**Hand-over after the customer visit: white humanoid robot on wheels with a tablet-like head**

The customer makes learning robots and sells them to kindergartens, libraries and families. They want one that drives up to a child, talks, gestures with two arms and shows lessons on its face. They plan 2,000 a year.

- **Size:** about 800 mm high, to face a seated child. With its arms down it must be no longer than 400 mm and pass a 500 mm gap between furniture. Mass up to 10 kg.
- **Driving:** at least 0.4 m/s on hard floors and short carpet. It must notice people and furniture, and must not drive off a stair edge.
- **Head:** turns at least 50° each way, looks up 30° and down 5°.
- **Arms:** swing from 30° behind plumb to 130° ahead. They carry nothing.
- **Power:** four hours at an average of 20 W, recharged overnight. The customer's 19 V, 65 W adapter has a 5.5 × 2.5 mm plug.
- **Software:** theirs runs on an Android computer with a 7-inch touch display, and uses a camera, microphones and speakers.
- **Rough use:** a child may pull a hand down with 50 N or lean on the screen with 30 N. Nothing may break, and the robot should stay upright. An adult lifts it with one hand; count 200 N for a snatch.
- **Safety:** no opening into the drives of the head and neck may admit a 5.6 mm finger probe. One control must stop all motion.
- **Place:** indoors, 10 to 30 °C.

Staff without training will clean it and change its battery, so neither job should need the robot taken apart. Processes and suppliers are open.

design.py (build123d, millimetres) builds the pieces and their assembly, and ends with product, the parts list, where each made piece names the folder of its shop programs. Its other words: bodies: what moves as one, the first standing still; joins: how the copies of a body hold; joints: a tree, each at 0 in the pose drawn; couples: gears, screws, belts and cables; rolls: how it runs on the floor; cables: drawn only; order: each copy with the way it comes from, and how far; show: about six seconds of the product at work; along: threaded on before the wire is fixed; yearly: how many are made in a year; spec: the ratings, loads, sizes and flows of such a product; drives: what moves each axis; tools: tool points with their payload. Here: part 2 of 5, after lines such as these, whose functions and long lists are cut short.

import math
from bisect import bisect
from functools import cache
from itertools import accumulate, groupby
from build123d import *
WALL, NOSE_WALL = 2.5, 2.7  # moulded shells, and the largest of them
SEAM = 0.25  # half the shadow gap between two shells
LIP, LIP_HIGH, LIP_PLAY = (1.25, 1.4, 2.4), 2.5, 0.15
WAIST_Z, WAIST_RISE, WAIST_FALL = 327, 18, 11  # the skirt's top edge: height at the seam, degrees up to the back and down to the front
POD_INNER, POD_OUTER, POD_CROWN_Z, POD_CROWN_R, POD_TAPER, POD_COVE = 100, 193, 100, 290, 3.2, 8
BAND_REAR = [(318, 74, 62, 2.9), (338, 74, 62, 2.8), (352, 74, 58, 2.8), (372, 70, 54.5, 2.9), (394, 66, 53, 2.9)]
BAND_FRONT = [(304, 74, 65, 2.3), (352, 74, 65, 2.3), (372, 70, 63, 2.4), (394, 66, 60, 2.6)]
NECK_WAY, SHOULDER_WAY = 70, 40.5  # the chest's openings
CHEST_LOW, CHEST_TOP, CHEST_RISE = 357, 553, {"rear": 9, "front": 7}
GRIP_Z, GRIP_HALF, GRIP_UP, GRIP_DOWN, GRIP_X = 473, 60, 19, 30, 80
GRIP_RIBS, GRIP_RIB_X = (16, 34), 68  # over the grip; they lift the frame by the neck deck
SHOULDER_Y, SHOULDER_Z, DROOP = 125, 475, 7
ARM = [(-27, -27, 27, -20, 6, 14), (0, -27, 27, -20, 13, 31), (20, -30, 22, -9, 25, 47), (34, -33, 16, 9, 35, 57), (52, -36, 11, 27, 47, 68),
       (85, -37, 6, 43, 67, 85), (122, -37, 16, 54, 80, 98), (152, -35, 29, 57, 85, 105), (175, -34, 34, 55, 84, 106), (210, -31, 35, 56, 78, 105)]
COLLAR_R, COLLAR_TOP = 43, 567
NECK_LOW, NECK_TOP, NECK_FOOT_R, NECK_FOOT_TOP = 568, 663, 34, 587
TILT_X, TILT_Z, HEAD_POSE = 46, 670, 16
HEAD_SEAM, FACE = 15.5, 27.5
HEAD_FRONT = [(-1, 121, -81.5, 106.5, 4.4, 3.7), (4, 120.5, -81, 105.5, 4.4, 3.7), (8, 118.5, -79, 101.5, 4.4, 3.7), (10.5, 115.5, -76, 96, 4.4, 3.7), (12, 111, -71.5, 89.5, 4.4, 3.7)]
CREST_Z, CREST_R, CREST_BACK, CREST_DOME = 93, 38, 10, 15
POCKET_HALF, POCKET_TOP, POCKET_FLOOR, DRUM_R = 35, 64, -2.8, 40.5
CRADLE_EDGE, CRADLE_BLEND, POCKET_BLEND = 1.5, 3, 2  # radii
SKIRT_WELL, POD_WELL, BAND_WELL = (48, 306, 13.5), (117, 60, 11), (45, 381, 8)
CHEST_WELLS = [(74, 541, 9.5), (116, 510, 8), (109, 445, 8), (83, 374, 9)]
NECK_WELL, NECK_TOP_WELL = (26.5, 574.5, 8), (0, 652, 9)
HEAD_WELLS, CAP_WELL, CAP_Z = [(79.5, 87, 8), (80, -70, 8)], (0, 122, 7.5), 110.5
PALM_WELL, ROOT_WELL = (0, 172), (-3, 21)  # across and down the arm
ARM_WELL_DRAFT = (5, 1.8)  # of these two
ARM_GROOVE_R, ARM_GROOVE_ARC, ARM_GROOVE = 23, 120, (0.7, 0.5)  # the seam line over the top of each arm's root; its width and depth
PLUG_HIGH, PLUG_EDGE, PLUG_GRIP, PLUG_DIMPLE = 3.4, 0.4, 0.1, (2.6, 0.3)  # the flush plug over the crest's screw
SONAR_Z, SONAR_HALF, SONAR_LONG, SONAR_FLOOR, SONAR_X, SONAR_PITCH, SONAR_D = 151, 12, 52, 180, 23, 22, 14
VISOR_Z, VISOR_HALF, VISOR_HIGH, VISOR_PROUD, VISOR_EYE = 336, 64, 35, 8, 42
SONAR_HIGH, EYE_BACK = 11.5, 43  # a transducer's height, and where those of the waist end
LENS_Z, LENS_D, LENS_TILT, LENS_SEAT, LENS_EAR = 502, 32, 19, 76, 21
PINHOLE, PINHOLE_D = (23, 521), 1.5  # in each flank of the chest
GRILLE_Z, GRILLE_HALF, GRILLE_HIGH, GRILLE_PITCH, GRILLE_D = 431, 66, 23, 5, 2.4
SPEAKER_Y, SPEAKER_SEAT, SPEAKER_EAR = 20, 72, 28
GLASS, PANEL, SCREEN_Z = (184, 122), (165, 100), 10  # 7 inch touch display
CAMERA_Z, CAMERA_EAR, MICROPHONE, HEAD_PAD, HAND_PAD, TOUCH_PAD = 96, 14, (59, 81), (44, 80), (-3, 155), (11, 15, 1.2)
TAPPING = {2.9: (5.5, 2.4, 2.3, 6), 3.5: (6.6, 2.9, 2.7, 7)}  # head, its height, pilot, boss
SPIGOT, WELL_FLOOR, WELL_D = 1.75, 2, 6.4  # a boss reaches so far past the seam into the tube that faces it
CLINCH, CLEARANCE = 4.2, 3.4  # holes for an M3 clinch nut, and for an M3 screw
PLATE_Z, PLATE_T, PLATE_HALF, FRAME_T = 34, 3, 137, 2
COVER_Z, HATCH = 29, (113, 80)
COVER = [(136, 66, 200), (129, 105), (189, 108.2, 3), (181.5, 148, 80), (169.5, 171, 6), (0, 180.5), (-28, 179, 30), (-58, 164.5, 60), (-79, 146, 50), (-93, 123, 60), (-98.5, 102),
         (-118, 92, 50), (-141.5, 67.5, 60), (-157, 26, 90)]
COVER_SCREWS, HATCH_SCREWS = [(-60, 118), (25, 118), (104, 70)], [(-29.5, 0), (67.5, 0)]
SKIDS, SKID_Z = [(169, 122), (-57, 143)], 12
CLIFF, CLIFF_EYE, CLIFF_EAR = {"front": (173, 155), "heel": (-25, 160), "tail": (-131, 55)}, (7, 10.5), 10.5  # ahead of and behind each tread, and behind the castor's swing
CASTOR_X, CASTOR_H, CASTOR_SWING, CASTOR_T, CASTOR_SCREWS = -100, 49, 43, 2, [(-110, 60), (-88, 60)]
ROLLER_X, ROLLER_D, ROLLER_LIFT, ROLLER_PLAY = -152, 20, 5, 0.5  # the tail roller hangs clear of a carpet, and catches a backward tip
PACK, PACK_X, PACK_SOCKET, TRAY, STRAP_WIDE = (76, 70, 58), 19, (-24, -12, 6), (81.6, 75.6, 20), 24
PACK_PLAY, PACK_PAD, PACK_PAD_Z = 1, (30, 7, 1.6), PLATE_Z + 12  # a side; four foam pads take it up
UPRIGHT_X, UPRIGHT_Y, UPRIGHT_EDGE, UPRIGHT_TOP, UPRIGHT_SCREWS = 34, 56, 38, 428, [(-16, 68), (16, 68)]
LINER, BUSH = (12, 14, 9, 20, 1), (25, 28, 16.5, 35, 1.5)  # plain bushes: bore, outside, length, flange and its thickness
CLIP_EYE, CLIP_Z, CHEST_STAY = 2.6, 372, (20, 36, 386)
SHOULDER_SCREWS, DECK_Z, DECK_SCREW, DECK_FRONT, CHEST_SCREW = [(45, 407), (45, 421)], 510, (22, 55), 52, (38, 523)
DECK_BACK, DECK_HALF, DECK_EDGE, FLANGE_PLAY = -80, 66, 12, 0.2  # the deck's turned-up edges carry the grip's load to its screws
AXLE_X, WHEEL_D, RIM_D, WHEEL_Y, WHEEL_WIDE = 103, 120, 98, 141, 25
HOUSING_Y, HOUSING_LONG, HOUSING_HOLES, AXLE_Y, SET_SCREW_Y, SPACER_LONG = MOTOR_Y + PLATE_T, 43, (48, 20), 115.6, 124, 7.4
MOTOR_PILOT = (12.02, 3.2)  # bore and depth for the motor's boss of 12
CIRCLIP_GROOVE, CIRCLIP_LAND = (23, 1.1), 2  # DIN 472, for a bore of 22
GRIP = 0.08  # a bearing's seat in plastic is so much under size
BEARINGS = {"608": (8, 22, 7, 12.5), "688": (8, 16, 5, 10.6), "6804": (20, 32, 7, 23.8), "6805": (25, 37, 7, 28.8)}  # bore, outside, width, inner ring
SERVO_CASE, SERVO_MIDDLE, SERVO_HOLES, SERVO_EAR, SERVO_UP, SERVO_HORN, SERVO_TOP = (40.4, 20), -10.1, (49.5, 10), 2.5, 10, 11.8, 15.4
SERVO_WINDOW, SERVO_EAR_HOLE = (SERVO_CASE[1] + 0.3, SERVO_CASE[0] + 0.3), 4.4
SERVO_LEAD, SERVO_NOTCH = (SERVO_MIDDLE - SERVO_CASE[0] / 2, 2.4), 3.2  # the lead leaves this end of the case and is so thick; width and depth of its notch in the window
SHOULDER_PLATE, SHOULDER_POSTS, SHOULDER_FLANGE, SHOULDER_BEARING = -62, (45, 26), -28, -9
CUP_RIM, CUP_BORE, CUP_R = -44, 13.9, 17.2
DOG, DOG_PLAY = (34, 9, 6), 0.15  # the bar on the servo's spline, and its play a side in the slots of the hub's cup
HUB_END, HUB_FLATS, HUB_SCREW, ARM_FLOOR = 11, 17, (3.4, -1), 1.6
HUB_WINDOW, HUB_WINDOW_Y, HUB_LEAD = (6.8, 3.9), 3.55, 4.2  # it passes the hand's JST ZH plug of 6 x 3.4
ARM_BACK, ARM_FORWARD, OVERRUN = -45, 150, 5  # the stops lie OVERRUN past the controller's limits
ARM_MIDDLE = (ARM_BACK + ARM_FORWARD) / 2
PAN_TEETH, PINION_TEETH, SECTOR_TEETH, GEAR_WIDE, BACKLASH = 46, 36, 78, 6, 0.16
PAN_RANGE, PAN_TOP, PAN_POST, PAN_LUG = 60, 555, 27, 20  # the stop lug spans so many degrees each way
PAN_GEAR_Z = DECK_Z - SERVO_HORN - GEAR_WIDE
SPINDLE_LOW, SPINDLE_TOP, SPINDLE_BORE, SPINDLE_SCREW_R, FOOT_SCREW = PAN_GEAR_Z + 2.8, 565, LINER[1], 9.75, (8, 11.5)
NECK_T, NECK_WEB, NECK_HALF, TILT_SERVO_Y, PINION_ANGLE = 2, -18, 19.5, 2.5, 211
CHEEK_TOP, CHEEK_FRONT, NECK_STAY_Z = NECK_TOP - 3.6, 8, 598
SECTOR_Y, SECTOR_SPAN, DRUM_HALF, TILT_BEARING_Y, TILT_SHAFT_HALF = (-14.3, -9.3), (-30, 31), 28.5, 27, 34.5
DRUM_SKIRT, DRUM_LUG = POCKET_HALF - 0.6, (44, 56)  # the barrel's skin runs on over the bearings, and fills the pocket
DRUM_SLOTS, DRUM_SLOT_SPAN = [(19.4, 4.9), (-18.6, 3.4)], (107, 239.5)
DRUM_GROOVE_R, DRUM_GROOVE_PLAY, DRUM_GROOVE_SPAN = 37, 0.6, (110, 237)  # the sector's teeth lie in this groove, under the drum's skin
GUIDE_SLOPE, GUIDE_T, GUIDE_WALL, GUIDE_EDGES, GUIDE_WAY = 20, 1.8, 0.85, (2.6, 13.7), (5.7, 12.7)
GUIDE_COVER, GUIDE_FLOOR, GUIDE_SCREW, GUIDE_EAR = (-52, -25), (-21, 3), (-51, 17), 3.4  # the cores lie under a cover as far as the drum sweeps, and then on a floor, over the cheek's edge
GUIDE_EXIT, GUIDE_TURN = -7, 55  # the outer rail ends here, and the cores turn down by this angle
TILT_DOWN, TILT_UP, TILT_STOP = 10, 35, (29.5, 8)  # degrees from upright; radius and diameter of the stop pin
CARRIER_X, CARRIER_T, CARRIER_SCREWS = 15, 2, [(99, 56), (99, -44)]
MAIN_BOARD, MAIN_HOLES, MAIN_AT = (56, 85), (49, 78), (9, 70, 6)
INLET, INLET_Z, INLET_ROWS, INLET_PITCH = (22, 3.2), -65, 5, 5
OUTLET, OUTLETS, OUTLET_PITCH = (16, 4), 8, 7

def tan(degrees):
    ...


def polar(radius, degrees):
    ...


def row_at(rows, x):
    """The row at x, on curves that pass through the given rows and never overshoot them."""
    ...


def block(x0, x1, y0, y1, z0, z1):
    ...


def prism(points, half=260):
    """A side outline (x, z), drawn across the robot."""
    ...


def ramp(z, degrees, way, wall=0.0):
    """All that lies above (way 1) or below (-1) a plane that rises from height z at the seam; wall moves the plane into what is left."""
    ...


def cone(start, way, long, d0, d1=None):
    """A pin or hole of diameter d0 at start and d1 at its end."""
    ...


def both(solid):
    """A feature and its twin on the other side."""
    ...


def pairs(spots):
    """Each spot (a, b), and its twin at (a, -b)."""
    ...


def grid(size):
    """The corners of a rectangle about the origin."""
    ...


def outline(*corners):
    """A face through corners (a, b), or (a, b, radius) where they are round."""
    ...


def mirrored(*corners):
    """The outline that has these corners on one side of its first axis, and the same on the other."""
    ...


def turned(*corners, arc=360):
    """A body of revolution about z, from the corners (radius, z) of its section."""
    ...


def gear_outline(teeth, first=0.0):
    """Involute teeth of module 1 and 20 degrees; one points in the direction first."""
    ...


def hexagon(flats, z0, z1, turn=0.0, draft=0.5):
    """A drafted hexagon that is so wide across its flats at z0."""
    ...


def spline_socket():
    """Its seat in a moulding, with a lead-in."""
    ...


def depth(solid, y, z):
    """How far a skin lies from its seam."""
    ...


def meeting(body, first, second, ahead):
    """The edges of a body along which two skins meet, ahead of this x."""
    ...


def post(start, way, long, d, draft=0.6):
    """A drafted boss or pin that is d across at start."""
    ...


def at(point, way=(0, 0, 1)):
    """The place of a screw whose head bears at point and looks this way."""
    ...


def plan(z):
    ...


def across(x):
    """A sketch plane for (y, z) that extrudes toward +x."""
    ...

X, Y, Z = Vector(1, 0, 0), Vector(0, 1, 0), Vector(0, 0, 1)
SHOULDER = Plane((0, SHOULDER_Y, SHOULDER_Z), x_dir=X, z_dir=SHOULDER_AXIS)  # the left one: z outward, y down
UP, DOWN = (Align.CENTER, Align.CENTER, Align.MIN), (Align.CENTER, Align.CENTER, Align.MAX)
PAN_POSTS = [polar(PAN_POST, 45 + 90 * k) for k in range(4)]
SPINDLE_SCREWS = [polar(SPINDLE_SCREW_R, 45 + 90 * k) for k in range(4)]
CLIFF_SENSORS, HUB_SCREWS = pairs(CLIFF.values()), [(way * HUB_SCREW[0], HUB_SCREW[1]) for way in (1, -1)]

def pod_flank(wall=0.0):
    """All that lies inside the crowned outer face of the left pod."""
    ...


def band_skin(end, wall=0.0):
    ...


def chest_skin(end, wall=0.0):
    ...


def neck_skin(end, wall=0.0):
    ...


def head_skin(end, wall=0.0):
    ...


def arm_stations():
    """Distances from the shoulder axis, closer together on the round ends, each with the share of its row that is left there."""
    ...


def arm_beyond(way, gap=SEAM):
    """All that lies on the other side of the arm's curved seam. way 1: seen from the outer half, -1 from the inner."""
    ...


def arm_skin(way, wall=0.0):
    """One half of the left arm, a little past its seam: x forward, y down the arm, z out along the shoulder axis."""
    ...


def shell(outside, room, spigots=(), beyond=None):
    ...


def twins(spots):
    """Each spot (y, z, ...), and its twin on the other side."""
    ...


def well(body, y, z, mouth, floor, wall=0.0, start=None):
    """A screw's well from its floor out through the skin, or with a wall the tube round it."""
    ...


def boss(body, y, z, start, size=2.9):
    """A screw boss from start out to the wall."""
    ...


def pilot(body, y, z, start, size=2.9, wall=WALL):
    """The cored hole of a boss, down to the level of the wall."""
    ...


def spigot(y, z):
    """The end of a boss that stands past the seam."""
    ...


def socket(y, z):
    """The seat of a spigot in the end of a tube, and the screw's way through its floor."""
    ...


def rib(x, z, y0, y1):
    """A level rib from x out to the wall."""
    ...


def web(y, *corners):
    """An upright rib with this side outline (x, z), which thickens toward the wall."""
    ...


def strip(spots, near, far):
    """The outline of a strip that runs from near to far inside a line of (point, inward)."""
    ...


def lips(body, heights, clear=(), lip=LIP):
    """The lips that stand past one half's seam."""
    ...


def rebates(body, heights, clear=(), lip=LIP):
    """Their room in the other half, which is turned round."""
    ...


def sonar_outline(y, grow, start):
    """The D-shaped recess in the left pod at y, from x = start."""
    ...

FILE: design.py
def band_form(end):
    body, rows = band_skin(end), BAND_FRONT if end == "front" else BAND_REAR
    wells = [(*w, UPRIGHT_X + WELL_FLOOR) for w in twins([BAND_WELL])]
    with BuildPart() as outside:
        add(body)
        add([ramp(rows[0][0] + 2, 3, -1), ramp(rows[-1][0] - 2, -3, 1)], mode=Mode.SUBTRACT)
        add([well(body, *w) for w in wells], mode=Mode.SUBTRACT)
    with BuildPart() as room:
        add(band_skin(end, WALL))
        add([well(body, *w, 1.7) for w in wells], mode=Mode.SUBTRACT)
        add([cone((UPRIGHT_X - 1, y, z), X, WELL_FLOOR + 2, 3.6) for y, z, *_ in wells])
        if end == "front":
            add([boss(body, y, VISOR_Z, WAIST_SONAR.position.X) for y in (-10, 10)], mode=Mode.SUBTRACT)
            add([pilot(body, y, VISOR_Z, WAIST_SONAR.position.X) for y in (-10, 10)])
            add(both(post((EYE_BACK + 3, VISOR_EYE, VISOR_Z), X, 15, SONAR_D + 3.6)), mode=Mode.SUBTRACT)
            add(both(cone((EYE_BACK, VISOR_EYE, VISOR_Z), X, 20, SONAR_D + 0.45, SONAR_D + 0.05)))
            add([cone((55, 0, z), X, 15, 2.1) for z in VISOR_PEGS])
        else:
            add(rebates(band_skin("front"), BAND_LIPS))
    return outside.part, room.part, lips(body, BAND_LIPS) if end == "front" else ()


BAND_LIPS = [(WAIST_Z - 1, BAND_WELL[1] + 8)]
WAIST_SONAR = across(51).location * Pos(0, VISOR_Z)
VISOR_PEGS = [VISOR_Z + way * (VISOR_HIGH - 3) / 2 for way in (1, -1)]


def make_band_front():
    return shell(*band_form("front"))


def make_band_rear():
    return shell(*band_form("rear"))


def stadium(x0, x1, grow0, grow1):
    """The visor's outline from x0 to x1, grown by so much at each end."""
    return Solid.make_loft([(across(x) * Pos(0, VISOR_Z) * SlotOverall(2 * (VISOR_HALF + grow), VISOR_HIGH + 2 * grow)).wire() for x, grow in ((x0, grow0), (x1, grow1))])


def waist_visor_form():
    """Its front, its back, and the pegs that stand in the band."""
    outer, inner = stadium(28, 80, 0.8, -0.2), stadium(28, 80, -3.6, -2.6)
    with BuildPart() as rim:
        add(outer)
        add(inner, mode=Mode.SUBTRACT)
        add(band_skin("front", -VISOR_PROUD), mode=Mode.INTERSECT)
    return rim.part, band_skin("front", -0.1), [cone((BAND_FRONT[0][2] - 2.4, 0, z), X, 3.5, 2) for z in VISOR_PEGS]


def make_waist_visor():
    return shell(*waist_visor_form())


def grille():
    """The holes ahead of the speakers."""
    rise, count = GRILLE_PITCH * math.sqrt(3) / 2, int(GRILLE_HALF / GRILLE_PITCH) + 1
    spots = [((i + j % 2 / 2) * GRILLE_PITCH, j * rise) for j in range(-count, count) for i in range(-count, count + 1)]
    return [cone((60, y, GRILLE_Z + z), X, 45, GRILLE_D) for y, z in spots if math.hypot(y / GRILLE_HALF, z / GRILLE_HIGH) <= 1]


def chest_openings():
    """The ways of the neck and of the two shoulders."""
    return [cone((0, 0, CHEST_TOP - 6), Z, 12, NECK_WAY), *both(SHOULDER * cone((0, 0, -6), Z, 10, SHOULDER_WAY))]


def chest_stays(end):
    """Ribs that steady the chest on the band when the robot is carried by its grip."""
    y0, y1, z = CHEST_STAY
    flanks = Solid.extrude(plan(z - 3) * outline((42, y0), (102, y0 - 1), (102, y1 + 1), (42, y1)), Z * 6)
    return both((rib(42, z, y0 - 2, y1 + 2) & flanks) - band_skin(end, -0.4))


@cache
def pinholes():
    """Where they enter the flanks, and which way."""
    point, normal = max(chest_skin("front").find_intersection_points(Axis((PINHOLE[0], 0, PINHOLE[1]), Y)), key=lambda hit: hit[0].Y)
    return [(Vector(point.X, way * point.Y, point.Z), -Vector(normal.X, way * normal.Y, normal.Z)) for way in (1, -1)]


CHEST_LIPS = [(CHEST_LOW + 3, CHEST_TOP + 1)], [*((y, z, 6) for y, z, _ in CHEST_WELLS), (0, CHEST_TOP, COLLAR_R + 14), (SHOULDER_Y, SHOULDER_Z, SHOULDER_WAY / 2 + 2)]
SPEAKER_SCREWS = twins([(SPEAKER_Y, GRILLE_Z + way * SPEAKER_EAR) for way in (1, -1)])


def chest_front_form():
    body = chest_skin("front")
    seam = [(y, z) for y, z, _ in twins(CHEST_WELLS)]
    screws = ([(y, z, SEAM, 2.9) for y, z in seam] + [(y, z, DECK_FRONT, 3.5) for y, z in twins([CHEST_SCREW])]
              + [(y, z, SPEAKER_SEAT, 2.9) for y, z in SPEAKER_SCREWS] + [(y, z, LENS_SEAT, 2.9) for y, z in twins([(LENS_EAR, LENS_Z)])])
    with BuildPart() as room:
        add(chest_skin("front", WALL))
        add([boss(body, *s) for s in screws] + chest_stays("front"), mode=Mode.SUBTRACT)
        add(both(web(CHEST_SCREW[0], (DECK_FRONT + 1, CHEST_SCREW[1]), (DECK_FRONT + 1, CHEST_SCREW[1] - 8), (100, CHEST_SCREW[1] - 45), (100, CHEST_SCREW[1]))), mode=Mode.SUBTRACT)
        add([pilot(body, *s) for s in screws])
        add([*chest_openings(), post((70, 0, LENS_Z), X, 35, LENS_D + 0.6, -0.6)])
        add(grille())
    return body, room.part, [spigot(y, z) for y, z in seam] + lips(body, *CHEST_LIPS)


def make_chest_front():
    with BuildPart() as part:
        add(shell(*chest_front_form()))
        add([cone(point - way, way, WALL + 2, PINHOLE_D) for point, way in pinholes()], mode=Mode.SUBTRACT)  # drilled after moulding
    return part.part


def screwed_from_behind(body, hollow, wells, tube=1.7):
    """The outside and the room of a rear shell with wells that run to the seam."""
    with BuildPart() as outside:
        add(body)
        add([well(body, *w, SPIGOT + WELL_FLOOR) for w in wells], mode=Mode.SUBTRACT)
    with BuildPart() as room:
        add(hollow)
        add([well(body, *w, SPIGOT + WELL_FLOOR, tube, 0) for w in wells], mode=Mode.SUBTRACT)
        add([hole for y, z, _ in wells for hole in socket(y, z)])
    return outside.part, room.part


def chest_rear_form():
    outside, hollow = screwed_from_behind(chest_skin("rear"), chest_skin("rear", WALL), twins(CHEST_WELLS))
    with BuildPart() as room:
        add(hollow)
        add([rib(depth(chest_skin("rear"), 0, z) - 11, z, -80, 80) for z in (400, 425)] + chest_stays("rear"), mode=Mode.SUBTRACT)
        add(both(post((0, CHEST_WELLS[3][0] + 6.2, CHEST_WELLS[3][1] - 2.2), X, 24, 5.6)), mode=Mode.SUBTRACT)  # ties the lowest tube to the wall
        top = lambda x: (x, DECK_Z + (x + DECK_BACK) * tan(0.55))  # it bears under the deck's rear edge
        add([piece for y in GRIP_RIBS for piece in both(web(y, (GRIP_X + 10, GRIP_Z - 14), (GRIP_RIB_X, GRIP_Z + 8), (GRIP_RIB_X, DECK_Z - 1.5), top(GRIP_RIB_X + 2), top(125), (125, GRIP_Z)))], mode=Mode.SUBTRACT)
        add(chest_openings() + rebates(chest_skin("front"), *CHEST_LIPS))
    return outside, room.part


def make_chest_rear():
    return shell(*chest_rear_form())


NECK_LIPS = [(NECK_FOOT_TOP + 2, NECK_TOP + 1)], (), (1.25, 1.32, 2.48)


def neck_front_form():
    body, seam = neck_skin("front"), [(y, z) for y, z, _ in twins([NECK_WELL])]
    with BuildPart() as outside:
        add(body)
        add([ramp(NECK_LOW, 1, -1), cone((TILT_X, -40, TILT_Z), Y, 80, 2 * DRUM_R + 2)], mode=Mode.SUBTRACT)  # the drum closes this opening, and the gears mesh behind it
    with BuildPart() as room:
        add(neck_skin("front", WALL))
        add([boss(body, y, z, SEAM) for y, z in seam] + [rib(CHEEK_FRONT + 0.4, NECK_STAY_Z, -30, 30)], mode=Mode.SUBTRACT)  # the rib rests on the bracket
        add([pilot(body, y, z, SEAM, wall=5) for y, z in seam])
    return outside.part, room.part, [spigot(y, z) for y, z in seam] + lips(body, *NECK_LIPS)


def make_neck_front():
    return shell(*neck_front_form())


def neck_rear_form():
    body, top = neck_skin("rear"), (*NECK_TOP_WELL, WELL_FLOOR - NECK_WEB)
    skinned, hollow = screwed_from_behind(body, neck_skin("rear", WALL), twins([NECK_WELL]), 2.8)
    with BuildPart() as outside:
        add(skinned)
        add([ramp(NECK_LOW, 1, -1), well(body, *top)], mode=Mode.SUBTRACT)
    with BuildPart() as room:
        add(hollow)
        add(well(body, *top, 1.7), mode=Mode.SUBTRACT)
        add(rib(8, NECK_STAY_Z, -30, 30) - Solid.extrude(plan(590) * mirrored((7, NECK_HALF + 0.6), (0.4 - NECK_WEB, NECK_HALF + 0.4, 4)), Z * 20), mode=Mode.SUBTRACT)  # it fits round the bracket
        add([cone((-NECK_WEB - 1, *top[:2]), X, WELL_FLOOR + 2, 3.6), *rebates(neck_skin("front"), *NECK_LIPS)])
    return outside.part, room.part


def make_neck_rear():
    return shell(*neck_rear_form())


CARRIER_SEAT, CAMERA_SEAT, FACE_DEEP = CARRIER_X + CARRIER_T - HEAD_SEAM, 2.5, FACE - HEAD_SEAM
HEAD_GATE = (HEAD_FRONT[0][1], (HEAD_FRONT[0][2] + HEAD_FRONT[0][3]) / 2)
HEAD_LIPS = [(-90, CAP_Z)], [(0, CREST_Z, CREST_R + 2), (0, HEAD_FRONT[0][2], POCKET_HALF + 3), (*HEAD_GATE, 6)]
CREST_LIPS = [(CAP_Z + 2, CREST_Z + CREST_R - 1)]


def head_bezel_form():
    body, seam = head_skin("front"), [(y, z) for y, z, _ in twins([*HEAD_WELLS, CAP_WELL])]
    screws = ([(y, z, SEAM) for y, z in seam] + [(y, z, CARRIER_SEAT) for y, z in twins(CARRIER_SCREWS)]
              + [(y, z, CAMERA_SEAT) for y, z in twins([(CAMERA_EAR, CAMERA_Z)])])
    with BuildPart() as outside:
        add(body)
        with BuildSketch(across(FACE_DEEP - 1.4)):
            with Locations((0, SCREEN_Z)):
                RectangleRounded(GLASS[0] + 0.6, GLASS[1] + 0.6, 10.3)
        extrude(amount=6, mode=Mode.SUBTRACT)
    with BuildPart() as room:
        add(head_skin("front", WALL))
        with BuildSketch(across(FACE_DEEP - 3.4)):
            with Locations((0, SCREEN_Z)):
                RectangleRounded(GLASS[0] + 4, GLASS[1] + 4, 12)
        extrude(amount=3, mode=Mode.SUBTRACT)
        add([boss(body, *s) for s in screws] + [post((6.5, y, z), X, 5, 9) for y, z in twins([MICROPHONE])], mode=Mode.SUBTRACT)
        add([pilot(body, *s, wall=1.8) for s in screws])
        with BuildSketch(across(5)):
            with Locations((0, SCREEN_Z)):
                RectangleRounded(PANEL[0] + 2, PANEL[1] + 2, 1)
        extrude(amount=10)
        add([cone((6, y, z), X, long, d) for y, z in twins([MICROPHONE]) for long, d in ((3.5, 6.1), (8, 2.2))])
        add([cone((8, 0, CAMERA_Z), X, 10, 8.3), *rebates(head_skin("rear"), *HEAD_LIPS)])
    return outside.part, room.part, [spigot(y, z) for y, z in seam] + lips(body, CREST_LIPS)


def make_head_bezel():
    return shell(*head_bezel_form())


def pocket(grow=0.0):
    """The neck's pocket in the back of the head, open below."""
    floor = HEAD_SEAM - POCKET_FLOOR
    mouths = [(x, POCKET_HALF + grow + (x - floor) * tan(1.5), POCKET_TOP + grow + (x - floor) * tan(3)) for x in (floor, 80)]
    return Solid.make_loft([(across(x) * outline((half, -110), (half, top, 7 + grow), (-half, top, 7 + grow), (-half, -110))).outer_wire() for x, half, top in mouths])


def head_rear_form():
    skinned, hollow = screwed_from_behind(head_skin("rear"), head_skin("rear", WALL), twins(HEAD_WELLS))
    with BuildPart() as outside:
        add(skinned)
        add([pocket(), ramp(CAP_Z - SEAM, -3, 1)], mode=Mode.SUBTRACT)
        fillet(meeting(outside, head_skin("rear"), pocket(), HEAD_SEAM - POCKET_FLOOR + 1), POCKET_BLEND)
        add(prism([(CREST_BACK - 1, 80.6), (CREST_BACK + 0.7, 80.7), (CREST_BACK + 0.7, 81.4), (CREST_BACK - 1, 84.5)], 3.9))  # the barb of the spring tab
    with BuildPart() as room:
        add(hollow)
        add(pocket(WALL), mode=Mode.SUBTRACT)
        with BuildSketch(plan(-100)):  # the neck passes here as the shell goes on
            add(mirrored((-1, POCKET_HALF + 0.4), (HEAD_SEAM - POCKET_FLOOR, POCKET_HALF)))
        extrude(amount=30)
        with BuildSketch(plan(POCKET_TOP - 1)):  # the air's outlets, in the pocket's ceiling
            with Locations((HEAD_SEAM - POCKET_FLOOR, 0)):
                with GridLocations(0, OUTLET_PITCH, 1, OUTLETS):
                    add(mirrored((-1, OUTLET[1] / 2 + 0.3), (OUTLET[0], OUTLET[1] / 2, 1)))
        extrude(amount=WALL + 3)
        with BuildSketch(across(4)):  # the spring tab in the cradle's floor
            add(outline((-5.5, 91), (-5.5, 79), (5.5, 79), (5.5, 91), (4.3, 91), (4.3, 80.2), (-4.3, 80.2), (-4.3, 91)))
        extrude(amount=8)
    return outside.part, room.part, lips(head_skin("rear"), *HEAD_LIPS)


def make_head_rear():
    return shell(*head_rear_form())


def crest_cap_form():
    disc = lambda wall: cone((SEAM, 0, CREST_Z), X, CREST_BACK - SEAM - wall, 2 * (CREST_R - wall), 2 * (CREST_R - wall - 0.5))
    skinned, room = screwed_from_behind(disc(0), disc(WALL), [CAP_WELL])
    return skinned - ramp(CAP_Z + SEAM, 3, -1), room + rebates(head_skin("front"), CREST_LIPS)


def make_crest_cap():
    return shell(*crest_cap_form())


def make_screw_plug():
    """Its face lies on z = 0, and it is squeezed into the well below."""
    r, (dimple_d, dimple_deep) = CAP_WELL[2] / 2 + PLUG_GRIP, PLUG_DIMPLE
    with BuildPart() as part:
        add(turned((0, -dimple_deep), (dimple_d / 2 - dimple_deep, -dimple_deep), (dimple_d / 2, 0), (r - PLUG_EDGE, 0), (r, -PLUG_EDGE), (r - 0.25, -PLUG_HIGH), (r - 1.5, -PLUG_HIGH), (r - 1.6, -1.5), (0, -1.5)))
    return part.part


def arm_seam(s):
    """The height of the arm's seam at s."""
    return round(row_at(ARM, s)[4], 1)


ARM_WELLS = [(x, s, arm_seam(s)) for x, s in (PALM_WELL, ROOT_WELL)]
ARM_HUB_SCREWS = [tuple(Vector(s).rotate(Axis.Z, ARM_MIDDLE))[:2] for s in HUB_SCREWS]


def arm_lips(near, far, high, trim):
    """Strips along the front and the rear of the arm's seam, from near to far under the skin."""
    rows, strips = [(row_at(ARM, s), share) for s, share in arm_stations()], []
    for way in (1, -1):
        edge = Edge.make_spline([((front + rear) / 2 + way * share * (front - rear) / 2, s, -20) for (s, rear, front, *_), share in rows])
        start = trim / edge.length
        spots = [(edge @ t, Z.cross(edge % t) * way) for t in (start + (1 - 2 * start) * k / 48 for k in range(49))]
        strips.append((Solid.extrude(Face(strip(spots, near, far)), Z * 130) & arm_beyond(1, SEAM + 0.2)) - arm_beyond(1, SEAM - high))
    return strips


@cache
def hand_land():
    """The flat inside the back of the left hand that takes the touch pad; its z looks into the hand."""
    point, normal = max(arm_skin(1, WALL).find_intersection_points(Axis((*HAND_PAD, 0), Z)), key=lambda hit: hit[0].Z)
    return Plane(point - normal * 0.9, x_dir=Y.cross(normal), z_dir=-normal)


def arm_outer_form():
    body, (_, _, hole, across_boss) = arm_skin(1), TAPPING[2.9]
    top = lambda x, s: max(point.Z for point, _ in body.find_intersection_points(Axis((x, s, 0), Z)))
    ends = [(x, s, z - 1.5) for x, s, z in ARM_WELLS]
    pilots = [post((x, s, z - 0.5), Z, min(top(x, s) - 3.5 - z, 22), hole + 0.1, -0.6) for x, s, z in ends + [(*s, HUB_END) for s in ARM_HUB_SCREWS]]
    twin = Solid.make_loft([(Location((0, 0, HUB_END + z), ARM_MIDDLE) * Pos(0, HUB_SCREW[1]) * SlotCenterToCenter(2 * HUB_SCREW[0], across_boss + 2 * z * tan(0.6))).wire() for z in (0, 30)])  # one boss for both hub screws
    land = Solid.make_loft([(hand_land() * Pos(0, 0, z) * Rectangle(TOUCH_PAD[0] + 1 - z, TOUCH_PAD[1] + 1 - z)).wire() for z in (0, -2)])
    wide, deep = ARM_GROOVE
    with BuildPart() as groove:
        add(turned((ARM_GROOVE_R - wide / 2 + 0.1, 8), (ARM_GROOVE_R + wide / 2 - 0.1, 8), (ARM_GROOVE_R + wide / 2 + 0.2, 28), (ARM_GROOVE_R - wide / 2 - 0.2, 28), arc=ARM_GROOVE_ARC).rotate(Axis.Z, -90 - ARM_GROOVE_ARC / 2))
        add(arm_skin(1, deep), mode=Mode.SUBTRACT)
    with BuildPart() as room:
        add(arm_skin(1, WALL))
        add([post(e, Z, 40, across_boss) for e in ends] + [twin, land], mode=Mode.SUBTRACT)
        add(pilots)
    spigots = [post(e, Z, 5, across_boss) - bore for e, bore in zip(ends, pilots)] + [twin - [*pilots[2:], block(-20, 20, -20, 20, HUB_END + 9, 60)]]
    return body - groove.part, room.part, spigots + arm_lips(LIP[0], LIP[2], LIP_HIGH - 0.3, 6.4), arm_beyond(1)


def arm_inner_form():
    (_, _, wide, ring), socket_top = BEARINGS["6804"], HUB_END - 2.5
    floors = [(x, s, z - 1.5 - WELL_FLOOR) for x, s, z in ARM_WELLS]
    with BuildPart() as outside:
        add(arm_skin(-1))
        add(block(-60, 60, -60, 60, -60, ARM_FLOOR), mode=Mode.SUBTRACT)
        add(cone((0, 0, SHOULDER_BEARING + wide), Z, 4, ring - 0.3))
        with BuildSketch(across(-20)):  # draft on both ends
            for s, way in ((ARM[0][0], 1), (ARM[-1][0], -1)):
                add(outline((s + way * 0.35, arm_seam(s) + 1), (s + way * 0.75, arm_seam(s) - 10), (s - way * 3, arm_seam(s) - 10), (s - way * 3, arm_seam(s) + 1)))
        extrude(amount=40, mode=Mode.SUBTRACT)
        add([post(f, -Z, 50, WELL_D, draft) for f, draft in zip(floors, ARM_WELL_DRAFT)], mode=Mode.SUBTRACT)
    with BuildPart() as room:
        add(arm_skin(-1, WALL))
        add(block(-60, 60, -60, 60, -60, ARM_FLOOR + WALL), mode=Mode.SUBTRACT)
        add([post((x, s, z - 4), -Z, 50, WELL_D + 3.6, draft) for (x, s, z), draft in zip(ARM_WELLS, ARM_WELL_DRAFT)], mode=Mode.SUBTRACT)
        add(hexagon(HUB_FLATS + 5.4, 0, socket_top, ARM_MIDDLE), mode=Mode.SUBTRACT)  # the socket for the hub, and its ribs
        with BuildSketch(plan(socket_top - 2)):
            with PolarLocations(20, 6, ARM_MIDDLE):
                Rectangle(18, 1.3)
        extrude(amount=-5, taper=-1, mode=Mode.SUBTRACT)
        add([hexagon(HUB_FLATS + 0.25, SHOULDER_BEARING + wide - 1, HUB_END, ARM_MIDDLE), *arm_lips(LIP[0] - LIP_PLAY, 3.4, LIP_HIGH, 6)])
    ends = [Pos(x, s, z) * turned((WELL_D / 2, -4), (WELL_D / 2 + 1.8, -4), (WELL_D / 2 + 1.7, 0), (3.15, 0), (3.15, -1.5), (1.65, -1.5), (1.65, -1.5 - WELL_FLOOR), (WELL_D / 2, -1.5 - WELL_FLOOR))
            for x, s, z in ARM_WELLS]
    return outside.part, room.part, ends, arm_beyond(-1)


@cache
def make_left_arm_outer():
    return shell(*arm_outer_form())


@cache
def make_left_arm_inner():
    return shell(*arm_inner_form())


def other_hand(piece, plane):
    with BuildPart() as part:
        add(mirror(piece, plane, mode=Mode.PRIVATE))
    return part.part


def make_right_arm_outer():
    return other_hand(make_left_arm_outer(), Plane.YZ)


def make_right_arm_inner():
    return other_hand(make_left_arm_inner(), Plane.YZ)


# ---- Small mouldings ----

POD_SONAR = Plane((SONAR_X, SONAR_FLOOR - 10, SONAR_Z), x_dir=-X, z_dir=Y).location  # the left one


@cache
def make_left_sonar_bezel():
    floor = SONAR_FLOOR - 2
    with BuildPart() as part:
        add(Solid.make_loft([sonar_outline(floor, 1.58, SEAM), sonar_outline(POD_OUTER, 1.42, SEAM + 0.16)]))
        add(pod_flank(), mode=Mode.INTERSECT)
        add(Solid.make_loft([sonar_outline(SONAR_FLOOR, -1.2, 1.8), sonar_outline(POD_OUTER, 0.4, 1.5)]), mode=Mode.SUBTRACT)
        with Locations(POD_SONAR):
            with GridLocations(0, 20, 1, 2):
                Cone(3, 3.15, 8, align=UP)
                Cone(1.2, 1.12, 8.4, align=UP, mode=Mode.SUBTRACT)
            with GridLocations(SONAR_PITCH, 0, 2, 1):
                with Locations((0, 0, 9.5)):
                    Cone(SONAR_D / 2 + 1.5, SONAR_D / 2 + 1.3, SONAR_HIGH - 9.5, align=UP)  # a rim round each transducer
                Cone(SONAR_D / 2 + 0.1, SONAR_D / 2 + 0.4, 20, align=UP, mode=Mode.SUBTRACT)
    return part.part


def make_right_sonar_bezel():
    return other_hand(make_left_sonar_bezel(), Plane.XZ)


LENS_BALL = Plane((0, -22 * math.sin(math.radians(LENS_TILT)), -8.4), x_dir=-Z, z_dir=Y)


def make_lens():
    """Its dome leans back with the chest."""
    with BuildPart() as part:
        add(post((0, 0, 0), Z, 25, LENS_D + 0.2, -0.6) & Solid.make_sphere(28, LENS_BALL))
        with BuildSketch():
            Circle(LENS_D / 2 + 1.5)
            SlotCenterToCenter(2 * LENS_EAR, 9)
            with GridLocations(2 * LENS_EAR, 0, 2, 1):
                Circle(1.6, mode=Mode.SUBTRACT)
        extrude(amount=-1.5)
        add(post((0, 0, -2), Z, 25, LENS_D - 3.8, -0.6) & Solid.make_sphere(26, LENS_BALL), mode=Mode.SUBTRACT)
    return part.part

def make_collar_half():
    low, r = CHEST_TOP + 0.4, COLLAR_R
    with BuildPart() as part:
        add(turned((22, PAN_TOP), (33, PAN_TOP), (33.2, COLLAR_TOP - WALL), (r - WALL - 0.2, COLLAR_TOP - WALL, 1), (r - WALL, low), (r, low), (r - 0.3, COLLAR_TOP, 3),
                   (30.8, COLLAR_TOP), (30.6, PAN_TOP + WALL), (22, PAN_TOP + WALL)))
        with BuildSketch(Plane.XZ):
            add(outline((SEAM, low - 1), (SEAM + 0.2, COLLAR_TOP + 1), (-50, COLLAR_TOP + 1), (-50, low - 1)))
        extrude(amount=50, both=True, mode=Mode.SUBTRACT)
        add([cone((x, y, PAN_TOP), Z, WALL, 3.3) for x, y in PAN_POSTS if x > 0], mode=Mode.SUBTRACT)
    return part.part


def dimple(x, y, wall=0.0):
    """A pad that rises from the floor cover to the base plate, or with a wall the recess for the screw's head."""
    return cone((x, y, COVER_Z), Z, PLATE_Z - COVER_Z - wall, 13 - 3 * wall, 12 - 3 * wall)


def screwed_from_below(face, screws):
    with BuildPart() as part:
        with BuildSketch(plan(COVER_Z)):
            add(face)
        extrude(amount=WALL)
        add([dimple(*s) for s in screws])
        add([dimple(*s, WELL_FLOOR) for s in screws] + [cone((*s, COVER_Z), Z, 6, 3.6) for s in screws], mode=Mode.SUBTRACT)
    return part.part


def make_floor_cover():
    with BuildSketch() as face:
        add(mirrored(*COVER))
        with Locations(*pairs([(AXLE_X, WHEEL_Y + WHEEL_WIDE / 2)])):
            RectangleRounded(112, WHEEL_WIDE + 4, 4, mode=Mode.SUBTRACT)
        with Locations((CASTOR_X, 0)):
            Circle(CASTOR_SWING, mode=Mode.SUBTRACT)
        with Locations((ROLLER_X, 0)):
            Rectangle(ROLLER_D + CASTOR_SWING, 2 * TILT_SHAFT_HALF + 2, mode=Mode.SUBTRACT)
        with Locations((PACK_X, 0)):
            RectangleRounded(HATCH[0] + 0.8, HATCH[1] + 0.8, 3.4, mode=Mode.SUBTRACT)
        with Locations(*pairs(SKIDS)):
            Circle(11.5, mode=Mode.SUBTRACT)
        with Locations(*CLIFF_SENSORS, *[(x + 6, y) for x, y in CLIFF_SENSORS[:2]]):  # the front windows are open ahead
            RectangleRounded(CLIFF_EYE[0] + 4, CLIFF_EYE[1] + 4, 2, mode=Mode.SUBTRACT)
    return screwed_from_below(face.sketch, pairs(COVER_SCREWS))


def make_battery_hatch():
    with BuildSketch() as face:
        with Locations((PACK_X, 0)):
            RectangleRounded(*HATCH, 3)
    with BuildPart() as part:
        add(screwed_from_below(face.sketch, HATCH_SCREWS))
        with Locations((PACK_X, 0, COVER_Z + WALL)):
            with GridLocations(0, 18, 1, 4):
                Box(PACK[0] + 2 * PACK_PLAY + 1, 1.5, PLATE_Z - COVER_Z - WALL, align=UP)  # the pack lies on these ribs
        with BuildSketch(plan(COVER_Z + WALL)):  # and stands in this tray
            with Locations((PACK_X, 0)):
                RectangleRounded(TRAY[0] + 0.3, TRAY[1] + 0.3, 1.8)
                Rectangle(PACK[0] + 2 * PACK_PLAY, PACK[1] + 2 * PACK_PLAY, mode=Mode.SUBTRACT)
        extrude(amount=TRAY[2], taper=0.6)
        chamfer(part.faces().sort_by(Axis.Z)[-1].inner_wires()[0].edges(), 0.7)
    return part.part


def make_skid():
    """A hollow foot that hangs from the base plate."""
    low = SKID_Z - PLATE_Z
    with BuildPart() as part:
        add(turned((CLEARANCE / 2, 0), (9.4, 0), (10, low + 1.6), (10, low, 1.59), (7, low, 0.8), (6.5, -3), (CLEARANCE / 2, -3)))
    return part.part


def make_wheel():
    """Its z runs outward from the inner edge of the rim."""
    r, hub = RIM_D / 2, HOUSING_Y + HOUSING_LONG - WHEEL_Y
    with BuildPart() as part:
        add(turned((0, hub), (6, hub), (6.6, WHEEL_WIDE - 3), (r - 2.7, WHEEL_WIDE - 3, 1), (r - 2.4, 0), (r, 0), (r + 0.2, 11), (r + 2, 11), (r + 2, 14), (r + 0.2, 14), (r, WHEEL_WIDE, 0.5), (0, WHEEL_WIDE)))
        with BuildSketch(plan(WHEEL_WIDE - 3)):
            with PolarLocations((r + 4.5) / 2, 6):
                Rectangle(r - 6.5, 2)
        extrude(amount=-3.8, taper=1)
        with BuildSketch(plan(hub)):
            Circle(AXLE_D / 2 + 0.05)
            Rectangle(10, 2 * AXLE_FLAT_Y + 0.1, mode=Mode.INTERSECT)
        extrude(amount=WHEEL_WIDE, mode=Mode.SUBTRACT)
        add(cone((0, 0, hub), Z, 1.6, AXLE_D + 0.9, AXLE_D - 2.3), mode=Mode.SUBTRACT)
    return part.part


def make_tyre():
    r, edge = RIM_D / 2, 0.5
    with BuildPart() as part:
        add(turned((r + edge / 55, edge), (WHEEL_D / 2 - 0.3, edge, 4), (WHEEL_D / 2, WHEEL_WIDE / 2), (WHEEL_D / 2 - 0.3, WHEEL_WIDE - edge, 4), (r + edge / 55, WHEEL_WIDE - edge),
                   (r + 0.2, 14), (r + 2, 14), (r + 2, 11), (r + 0.2, 11)))
    return part.part


HOUSING_SEAT = HOUSING_LONG - 2 * BEARINGS["608"][2] - SPACER_LONG
CIRCLIP_Z = HOUSING_LONG + 0.1
HOUSING_END = CIRCLIP_Z + CIRCLIP_GROOVE[1] + CIRCLIP_LAND


def make_wheel_housing():
    """The seat of the two bearings, the motor's pilot and the circlip's groove are cut after moulding, in one set-up."""
    seat, pilot_r, pilot_z = HOUSING_SEAT, MOTOR_PILOT[0] / 2, MOTOR_PILOT[1]
    with BuildPart() as part:
        with BuildSketch():
            RectangleRounded(HOUSING_HOLES[0] + 10, HOUSING_HOLES[1] + 11, 5)
        extrude(amount=3.5, taper=1)
        Cone(14, 13.5, HOUSING_END, align=UP)
        add(turned((0, 0), (pilot_r + 0.4, 0), (pilot_r, 0.4), (pilot_r, pilot_z), (9.6, pilot_z), (9.9, seat), (11 - GRIP / 2, seat), (11 - GRIP / 2, HOUSING_END - 0.5), (11.5, HOUSING_END), (0, HOUSING_END)), mode=Mode.SUBTRACT)
        add(cone((0, 0, CIRCLIP_Z), Z, CIRCLIP_GROOVE[1], CIRCLIP_GROOVE[0]), mode=Mode.SUBTRACT)
        with GridLocations(*HOUSING_HOLES, 2, 2):
            Cylinder(1.7, 10, mode=Mode.SUBTRACT)
        add(cone((0, 0, SET_SCREW_Y - HOUSING_Y), -Y, 20, 5.5), mode=Mode.SUBTRACT)  # for the set screw and its key
    return part.part


def make_shoulder_housing():
    """The seats of the bush and of the bearing are bored after moulding."""
    top, half = SHOULDER_FLANGE + WALL, 180 - (ARM_FORWARD - ARM_MIDDLE) - OVERRUN - 9
    with BuildPart() as part:
        with BuildSketch(plan(SHOULDER_FLANGE)):
            Circle(22)
            RectangleRounded(SHOULDER_POSTS[0] + 10, SHOULDER_POSTS[1] + 10, 5)
        extrude(amount=WALL)
        add(cone((0, 0, top), Z, -top, 37.6, 37))
        add([cone((x, y, SHOULDER_PLATE), Z, SHOULDER_FLANGE - SHOULDER_PLATE, 6.6, 7.6) for x, y in grid(SHOULDER_POSTS)])
        with BuildSketch(plan(SHOULDER_PLATE + 1)):  # webs between the posts
            with GridLocations(SHOULDER_POSTS[0] + 1.6, 0, 2, 1):
                Rectangle(1.5, SHOULDER_POSTS[1] - 3)
        extrude(amount=SHOULDER_FLANGE - SHOULDER_PLATE - 1, taper=-0.5)
        add(turned((18, SHOULDER_FLANGE), (18.2, SHOULDER_FLANGE - 9), (20.3, SHOULDER_FLANGE - 9), (20.5, SHOULDER_FLANGE), arc=2 * half).rotate(Axis.Z, -90 - half))  # the hub's lug meets its ends
        add(turned((0, SHOULDER_FLANGE), (BUSH[1] / 2 + 0.4, SHOULDER_FLANGE), (BUSH[1] / 2, SHOULDER_FLANGE + 0.4), (BUSH[1] / 2, SHOULDER_BEARING), (16 - GRIP / 2, SHOULDER_BEARING), (16 - GRIP / 2, -2), (16.4, 0), (0, 0)), mode=Mode.SUBTRACT)
        add([post((x, y, SHOULDER_PLATE), Z, 12, 2.4, -0.6) for x, y in grid(SHOULDER_POSTS)], mode=Mode.SUBTRACT)
        add([cone((x, y, SHOULDER_PLATE + 14), Z, top - SHOULDER_PLATE - 14, 3.2, 4) for x, y in grid(SHOULDER_POSTS)], mode=Mode.SUBTRACT)
    return part.part


HUB_ROOF, HUB_NECK = SHOULDER_FLANGE - BUSH[4] - 0.3, SHOULDER_BEARING + BEARINGS["6804"][2] - 0.3
HUB_JOURNAL, HUB_RING = BUSH[0] / 2 - 0.03, BEARINGS["6804"][0] / 2 - 0.005
# The seats for the bush and for the 6804 are turned after moulding
HUB_SEAT = [(HUB_JOURNAL, HUB_ROOF), (HUB_JOURNAL, SHOULDER_BEARING - 0.7), (HUB_JOURNAL - 0.7, SHOULDER_BEARING), (HUB_RING, SHOULDER_BEARING), (HUB_RING, HUB_NECK)]


def make_shoulder_hub():
    rim, roof, seat, floor, slot = CUP_RIM, HUB_ROOF, SHOULDER_BEARING, HUB_END - 3, DOG[1] / 2 + DOG_PLAY
    with BuildPart() as part:
        add(turned((CUP_R, rim), (CUP_R - 0.2, roof), *HUB_SEAT, (0, HUB_NECK), (0, rim)))
        add(hexagon(HUB_FLATS, HUB_NECK, HUB_END) & turned((0, HUB_NECK), (11, HUB_NECK), (11, HUB_END - 3.2), (7.8, HUB_END), (0, HUB_END)))  # it drives the arm
        add(turned((0, rim), (0, floor), (6.5, floor), (7.1, seat - 2.5), (9.6, seat - 2.5), (9.9, roof - WALL), (CUP_BORE - 0.1, roof - WALL), (CUP_BORE, rim)), mode=Mode.SUBTRACT)
        with BuildSketch(plan(rim)):
            with Locations((0, CUP_R + 1.4)):
                Rectangle(5.6, 4.6)  # the stop lug
        extrude(amount=roof - rim - 0.5, taper=0.6)
        with BuildSketch(across(0)):  # the slots for the drive dog
            half = [(slot + 0.8, rim), (slot, rim + 0.8), (slot - DOG[2] * tan(0.6), rim + DOG[2] + 0.5)]
            add(outline(*half, *[(-y, z) for y, z in half[::-1]]))
        extrude(amount=CUP_R + 1, both=True, mode=Mode.SUBTRACT)
        with Locations(*[(*s, HUB_END) for s in HUB_SCREWS]):
            Hole(1.6, 5)
        with BuildSketch(plan(floor)):  # for the hand's lead with its plug
            with Locations((0, HUB_WINDOW_Y)):
                RectangleRounded(*HUB_WINDOW, 0.5)
        extrude(amount=HUB_END - floor, mode=Mode.SUBTRACT)
    return part.part


DOG_Z = CUP_RIM - SHOULDER_PLATE - SERVO_HORN


def make_drive_dog():
    """It stands on the servo's spline and turns the hub, whose bearings take all other loads."""
    with BuildPart() as part:
        with BuildSketch(plan(DOG_Z)):
            RectangleRounded(*DOG[:2], 1)
        extrude(amount=DOG[2], taper=0.6)
        Cone(4.9, 5, DOG_Z, align=UP)
        with Locations((0, 0, DOG_Z)):
            Cone(5, 4.9, DOG[2], align=UP)
        with BuildSketch(plan(DOG_Z + DOG[2])):  # cored out
            with GridLocations(DOG[0] / 2 + 3, 0, 2, 1):
                RectangleRounded(DOG[0] / 2 - 7, DOG[1] - 4, 1)
        extrude(amount=2 - DOG[2], taper=1, mode=Mode.SUBTRACT)
        add([*spline_socket(), cone((0, 0, 0), Z, 5, 3.2), post((0, 0, 5), Z, DOG_Z + DOG[2], 6.1)], mode=Mode.SUBTRACT)
    return part.part


def servo_gear(teeth, first, wide):
    """A spur gear for a servo's spline."""
    with BuildPart() as part:
        with BuildSketch():
            add(gear_outline(teeth, first))
        extrude(amount=wide)
        r = teeth / 2 - 3.4
        add([turned((4.9, 0), (r, 0), (r - 0.1, 2.5), (5, 2.5)), cone((0, 0, 5), Z, 1, 2 * r), *spline_socket()], mode=Mode.SUBTRACT)
        Cylinder(1.6, 20, mode=Mode.SUBTRACT)
    return part.part


def make_pan_pinion():
    return servo_gear(PAN_TEETH, -90, GEAR_WIDE)


def make_tilt_pinion():
    return servo_gear(PINION_TEETH, PINION_ANGLE - 180 - 90, SECTOR_Y[1] - SECTOR_Y[0])


def make_pan_gear():
    web, top, r = SPINDLE_LOW - PAN_GEAR_Z, DECK_Z + FRAME_T - PAN_GEAR_Z, PAN_TEETH / 2 - 3.4
    with BuildPart() as part:
        with BuildSketch():
            add(gear_outline(PAN_TEETH, 180 / PAN_TEETH))
        extrude(amount=GEAR_WIDE)
        add(cone((0, 0, web), Z, GEAR_WIDE - web, 2 * r, 2 * r + 0.1), mode=Mode.SUBTRACT)
        add(turned((12.55, web), (14.6, web), (14.3, top + 0.2), (12.8, top + 0.2), (12.55, web + 5)))  # this sleeve keeps the spindle in its bearings
        with BuildSketch(plan(top - 0.4)):  # the stop lug, cored out
            add(outline(polar(14, -PAN_LUG), *[polar(20.4, PAN_LUG * k) for k in (-1, 0, 1)], polar(14, PAN_LUG)))
        extrude(amount=web - top + 0.4, taper=-0.7)
        with BuildSketch(plan(top)):
            with Locations((16.4, 0)):
                SlotOverall(7, 3.2, rotation=90)
        extrude(amount=web - top + 2, taper=0.7, mode=Mode.SUBTRACT)
        with BuildSketch():
            Circle(SPINDLE_BORE / 2)
            with Locations(*SPINDLE_SCREWS):
                Circle(1.65)
        extrude(amount=web, mode=Mode.SUBTRACT)
    return part.part


def make_pan_housing():
    """Its z runs up from the deck. Both bearing seats are bored after moulding."""
    high, (_, outer, wide, _) = PAN_TOP - DECK_Z - FRAME_T, BEARINGS["6805"]
    r = (outer - GRIP) / 2
    with BuildPart() as part:
        add(turned((r + 0.4, 0), (21, 0), (21.4, high - WALL), (34, high - WALL), (34, high), (r + 0.4, high), (r, high - 0.4), (r, high - wide), (r - 1.2, high - wide), (r - 0.9, wide + 0.5), (r, wide + 0.5), (r, 0.4)))
        add([post((x, y, 0), Z, high - 1, 6.2) for x, y in PAN_POSTS])
        with BuildSketch():
            with PolarLocations(22.5, 4, 45):
                Rectangle(4.6, 1.8)
        extrude(amount=high - 1, taper=-0.5)
        add([post((x, y, z), way, 20, 2.4, -0.6) for x, y in PAN_POSTS for z, way in ((0, Z), (high, -Z))], mode=Mode.SUBTRACT)
    return part.part


def make_tilt_sector():
    """Drawn about the tilt axis, with z across the head; its two flats are pressed into the drum's slot."""
    low, high, wide = SECTOR_SPAN[0] - GRIP / 2, SECTOR_SPAN[1] + GRIP / 2, SECTOR_Y[1] - SECTOR_Y[0]
    pin = polar(TILT_STOP[0], 180 + math.degrees(math.asin((TILT_Z - CHEEK_TOP - TILT_STOP[1] / 2) / TILT_STOP[0])) - TILT_UP - OVERRUN)
    with BuildPart() as part:
        with BuildSketch():
            add(gear_outline(SECTOR_TEETH, PINION_ANGLE - HEAD_POSE + 180 / SECTOR_TEETH))
            add(outline((-45, low), (-12, low, 3), (7, -4, 6), (7, 4, 6), (-12, high, 3), (-45, high)), mode=Mode.INTERSECT)
            Circle(4.1, mode=Mode.SUBTRACT)
            add([outline((-10, -3, 2), (-32, -3, 2), (-27, -18, 4), (-16, -23, 2)), outline((-10, 3, 2), (-20, 3, 2), (-20, 22, 2), (-15, 22, 2))], mode=Mode.SUBTRACT)
        extrude(amount=wide)
        add(post((*pin, wide), Z, NECK_HALF + SECTOR_Y[0], TILT_STOP[1], -1))  # the stop pin meets the top of the bracket's cheek
        add(post((*pin, 2), Z, 9, 3), mode=Mode.SUBTRACT)
    return part.part


def drum_barrel(wall=0.0, half=DRUM_HALF):
    """The half barrel behind the tilt axis, with drafted ends."""
    ends = Solid.extrude(plan(-50) * mirrored((0, half - wall), (-45, half - wall - 45 * tan(1))), Z * 100)
    return Solid.make_cylinder(DRUM_R - wall, 80, Plane((0, -40, 0), x_dir=X, z_dir=Y)) & ends


def drum_recess():
    """The hollow under the left skirt."""
    behind = Solid.extrude(plan(-50) * outline((-WALL - 0.02, DRUM_HALF - 2), (60 * tan(0.7) - WALL, DRUM_HALF + 58), (-50, DRUM_HALF + 58), (-50, DRUM_HALF - 2)), Z * 100)
    return (post((0, DRUM_HALF - 2, 0), Y, 60, 2 * (DRUM_R - WALL), 1) & behind) - drum_barrel()


def drum_cut(middle, wide, span, floor, draft):
    """A cut round the barrel between two angles, down to the radius floor. It is so wide at the back of the skin."""
    with BuildPart() as part:
        with BuildSketch(plan(-50)):
            with Locations((0, middle)):
                add(mirrored((0, wide / 2 - DRUM_R * tan(draft)), (-2 * DRUM_R, wide / 2 + DRUM_R * tan(draft))))
        extrude(amount=100)
        add(prism([(0, 0), *(polar(3 * DRUM_R, a) for a in (span[0], 180, span[1]))]), mode=Mode.INTERSECT)
        add(cone((0, -40, 0), Y, 80, 2 * floor), mode=Mode.SUBTRACT)
    return part.part


def drum_slots():
    return [drum_cut(middle, wide, DRUM_SLOT_SPAN, DRUM_R - WALL - 0.5, 0.52) for middle, wide in DRUM_SLOTS]


def drum_groove(wall=0.0):
    """The groove that the sector's teeth lie in, or with a wall the bed round it."""
    (first, last), more = DRUM_GROOVE_SPAN, math.degrees(wall / DRUM_GROOVE_R)
    return drum_cut(sum(SECTOR_Y) / 2, SECTOR_Y[1] - SECTOR_Y[0] + 2 * DRUM_GROOVE_PLAY + wall, (first - more, last + more), DRUM_GROOVE_R - wall, 0.52)


def make_tilt_drum():
    """Both bearing seats are bored after moulding."""
    bottom, edge, (_, outer, wide, _) = HEAD_FRONT[0][2] + 0.6, POCKET_HALF + 2, BEARINGS["688"]
    lug = lambda z: [(edge, z - 6), (DRUM_LUG[0] + 6, z - 6, 5), (DRUM_LUG[0] + 6, z + 6, 5), (edge, z + 6)]
    half = [(POCKET_HALF - 0.3, bottom), (POCKET_HALF - 0.3, -69), (edge, -69), *lug(-DRUM_LUG[1]), *lug(DRUM_LUG[1]), (edge, POCKET_TOP + 2, 3)]
    with BuildPart() as part:
        with BuildSketch(across(-WALL)):
            add(outline(*half, *[(-c[0], *c[1:]) for c in half[::-1]]))
            with Locations((0, INLET_Z)):  # the air's inlets
                with GridLocations(INLET[0] + WALL, INLET_PITCH, 2, INLET_ROWS):
                    SlotOverall(*INLET, mode=Mode.SUBTRACT)
        extrude(amount=WALL)
        with BuildSketch(across(0)):  # this wall closes the head's underside
            with Locations((0, bottom + WALL / 2)):
                Rectangle(2 * POCKET_HALF - 0.6, WALL)
        extrude(amount=HEAD_SEAM - SEAM, taper=1)
        add(drum_barrel(0, DRUM_SKIRT))
        add(both(drum_recess()), mode=Mode.SUBTRACT)
        add(both(at((0, TILT_BEARING_Y, 0), Y) * turned((0, -1.2), (outer / 2 - 1.2, -1.2), (outer / 2 + 2.6, -0.9), (outer / 2 + 2.5, wide), (0, wide))))
        add([drum_barrel(WALL) - drum_groove(WALL), drum_groove(), *drum_slots()], mode=Mode.SUBTRACT)
        r = (outer - GRIP) / 2
        add(both(at((0, TILT_BEARING_Y, 0), Y) * turned((0, 0), (r, 0), (r, wide - 0.5), (r + 0.5, wide), (r + 0.5, 12), (0, 12))) + [cone((0, -30, 0), Y, 60, outer - 2.4)], mode=Mode.SUBTRACT)
        add(Solid.extrude(plan(SECTOR_SPAN[0]) * outline((-5, SECTOR_Y[0]), (-5, SECTOR_Y[1]), (-40, SECTOR_Y[1] + 0.4), (-40, SECTOR_Y[0] - 0.4)), Z * (SECTOR_SPAN[1] - SECTOR_SPAN[0])), mode=Mode.SUBTRACT)
        with Locations(across(0)):
            with GridLocations(2 * DRUM_LUG[0], 2 * DRUM_LUG[1], 2, 2):
                CounterBoreHole(1.8, 3.3, 0.8, 3)
    return part.part


def make_cable_guide():
    """It lies on the left cheek, between its screw and the tilt shaft. The cores are laid in sideways, through the gap between its cover and its floor."""
    (top, low), (near, far), (mouth, gap), (step, end) = GUIDE_EDGES, GUIDE_WAY, GUIDE_COVER, GUIDE_FLOOR
    with BuildPart() as part:
        with BuildSketch():
            add(outline((mouth, top, 0.8), (gap - 2, top), (0, -near + 0.5), (end, 0), (end, far - 2.5, 1), (GUIDE_EXIT + 3, low, 2), (step, low, 0.5), (step, near), (gap, near), (gap, low, 0.5), (mouth, low)))
            Circle(near - 0.1)
            with Locations(GUIDE_SCREW):
                Circle(GUIDE_EAR)
                Rectangle(2 * GUIDE_EAR, GUIDE_SCREW[1] - far, align=(Align.CENTER, Align.MAX))
                Circle(1.6, mode=Mode.SUBTRACT)
            Circle(SPACER_BORE / 2, mode=Mode.SUBTRACT)
        extrude(amount=GUIDE_T)
        add([block(mouth - 5, gap, near, far, 0, GUIDE_T - GUIDE_WALL), block(step, end, near, far, GUIDE_WALL, GUIDE_T), block(GUIDE_EXIT, end, near, low, GUIDE_WALL, GUIDE_T)], mode=Mode.SUBTRACT)
    return part.part


MAIN_SCREWS = [(MAIN_AT[1] + y, MAIN_AT[2] + z) for y, z in grid(MAIN_HOLES)]
DRUM_SCREWS = grid((2 * DRUM_LUG[0], 2 * DRUM_LUG[1]))


def make_head_carrier():
    bosses = [(-0.8, y, z) for y, z in DRUM_SCREWS] + [(MAIN_AT[0], y, z) for y, z in MAIN_SCREWS]
    with BuildPart() as part:
        with BuildSketch(across(CARRIER_X)):
            with Locations((0, 2)):
                RectangleRounded(2 * CARRIER_SCREWS[0][0] + 10, 128, 12)
            with Locations(*twins(CARRIER_SCREWS)):
                Circle(1.65, mode=Mode.SUBTRACT)
            with Locations((22, -28), (-65, -22)):  # for the display's ribbons, and air
                RectangleRounded(24, 36, 3, mode=Mode.SUBTRACT)
        extrude(amount=CARRIER_T)
        with BuildSketch(across(CARRIER_X)):
            with Locations((0, -50.5), (0, 51)):
                Rectangle(70, 1.4)
            with Locations((-38, 0), (38, 0)):
                Rectangle(1.4, 92)
        extrude(amount=-3)
        add([post(b, X, CARRIER_X - b[0], 6) for b in bosses])
        add([post(b, X, CARRIER_X + CARRIER_T - b[0], 2.4, -0.6) for b in bosses], mode=Mode.SUBTRACT)
    return part.part


# ---- Sheet steel. Holes of 3 are tapped; the 2 mm sheets take clinch nuts. ----

CLIFF_SCREWS = pairs([(x, y - CLIFF_EAR) for x, y in CLIFF.values()])


def servo_window():
    """About the servo's output. The lead passes the notch as the case goes in."""
    with BuildSketch() as window:
        with Locations((0, -SERVO_MIDDLE)):
            RectangleRounded(*SERVO_WINDOW, 1)
        with Locations((0, SERVO_WINDOW[1] / 2 - SERVO_MIDDLE)):
            SlotOverall(2 * SERVO_NOTCH, SERVO_NOTCH, rotation=90)
    return window.sketch
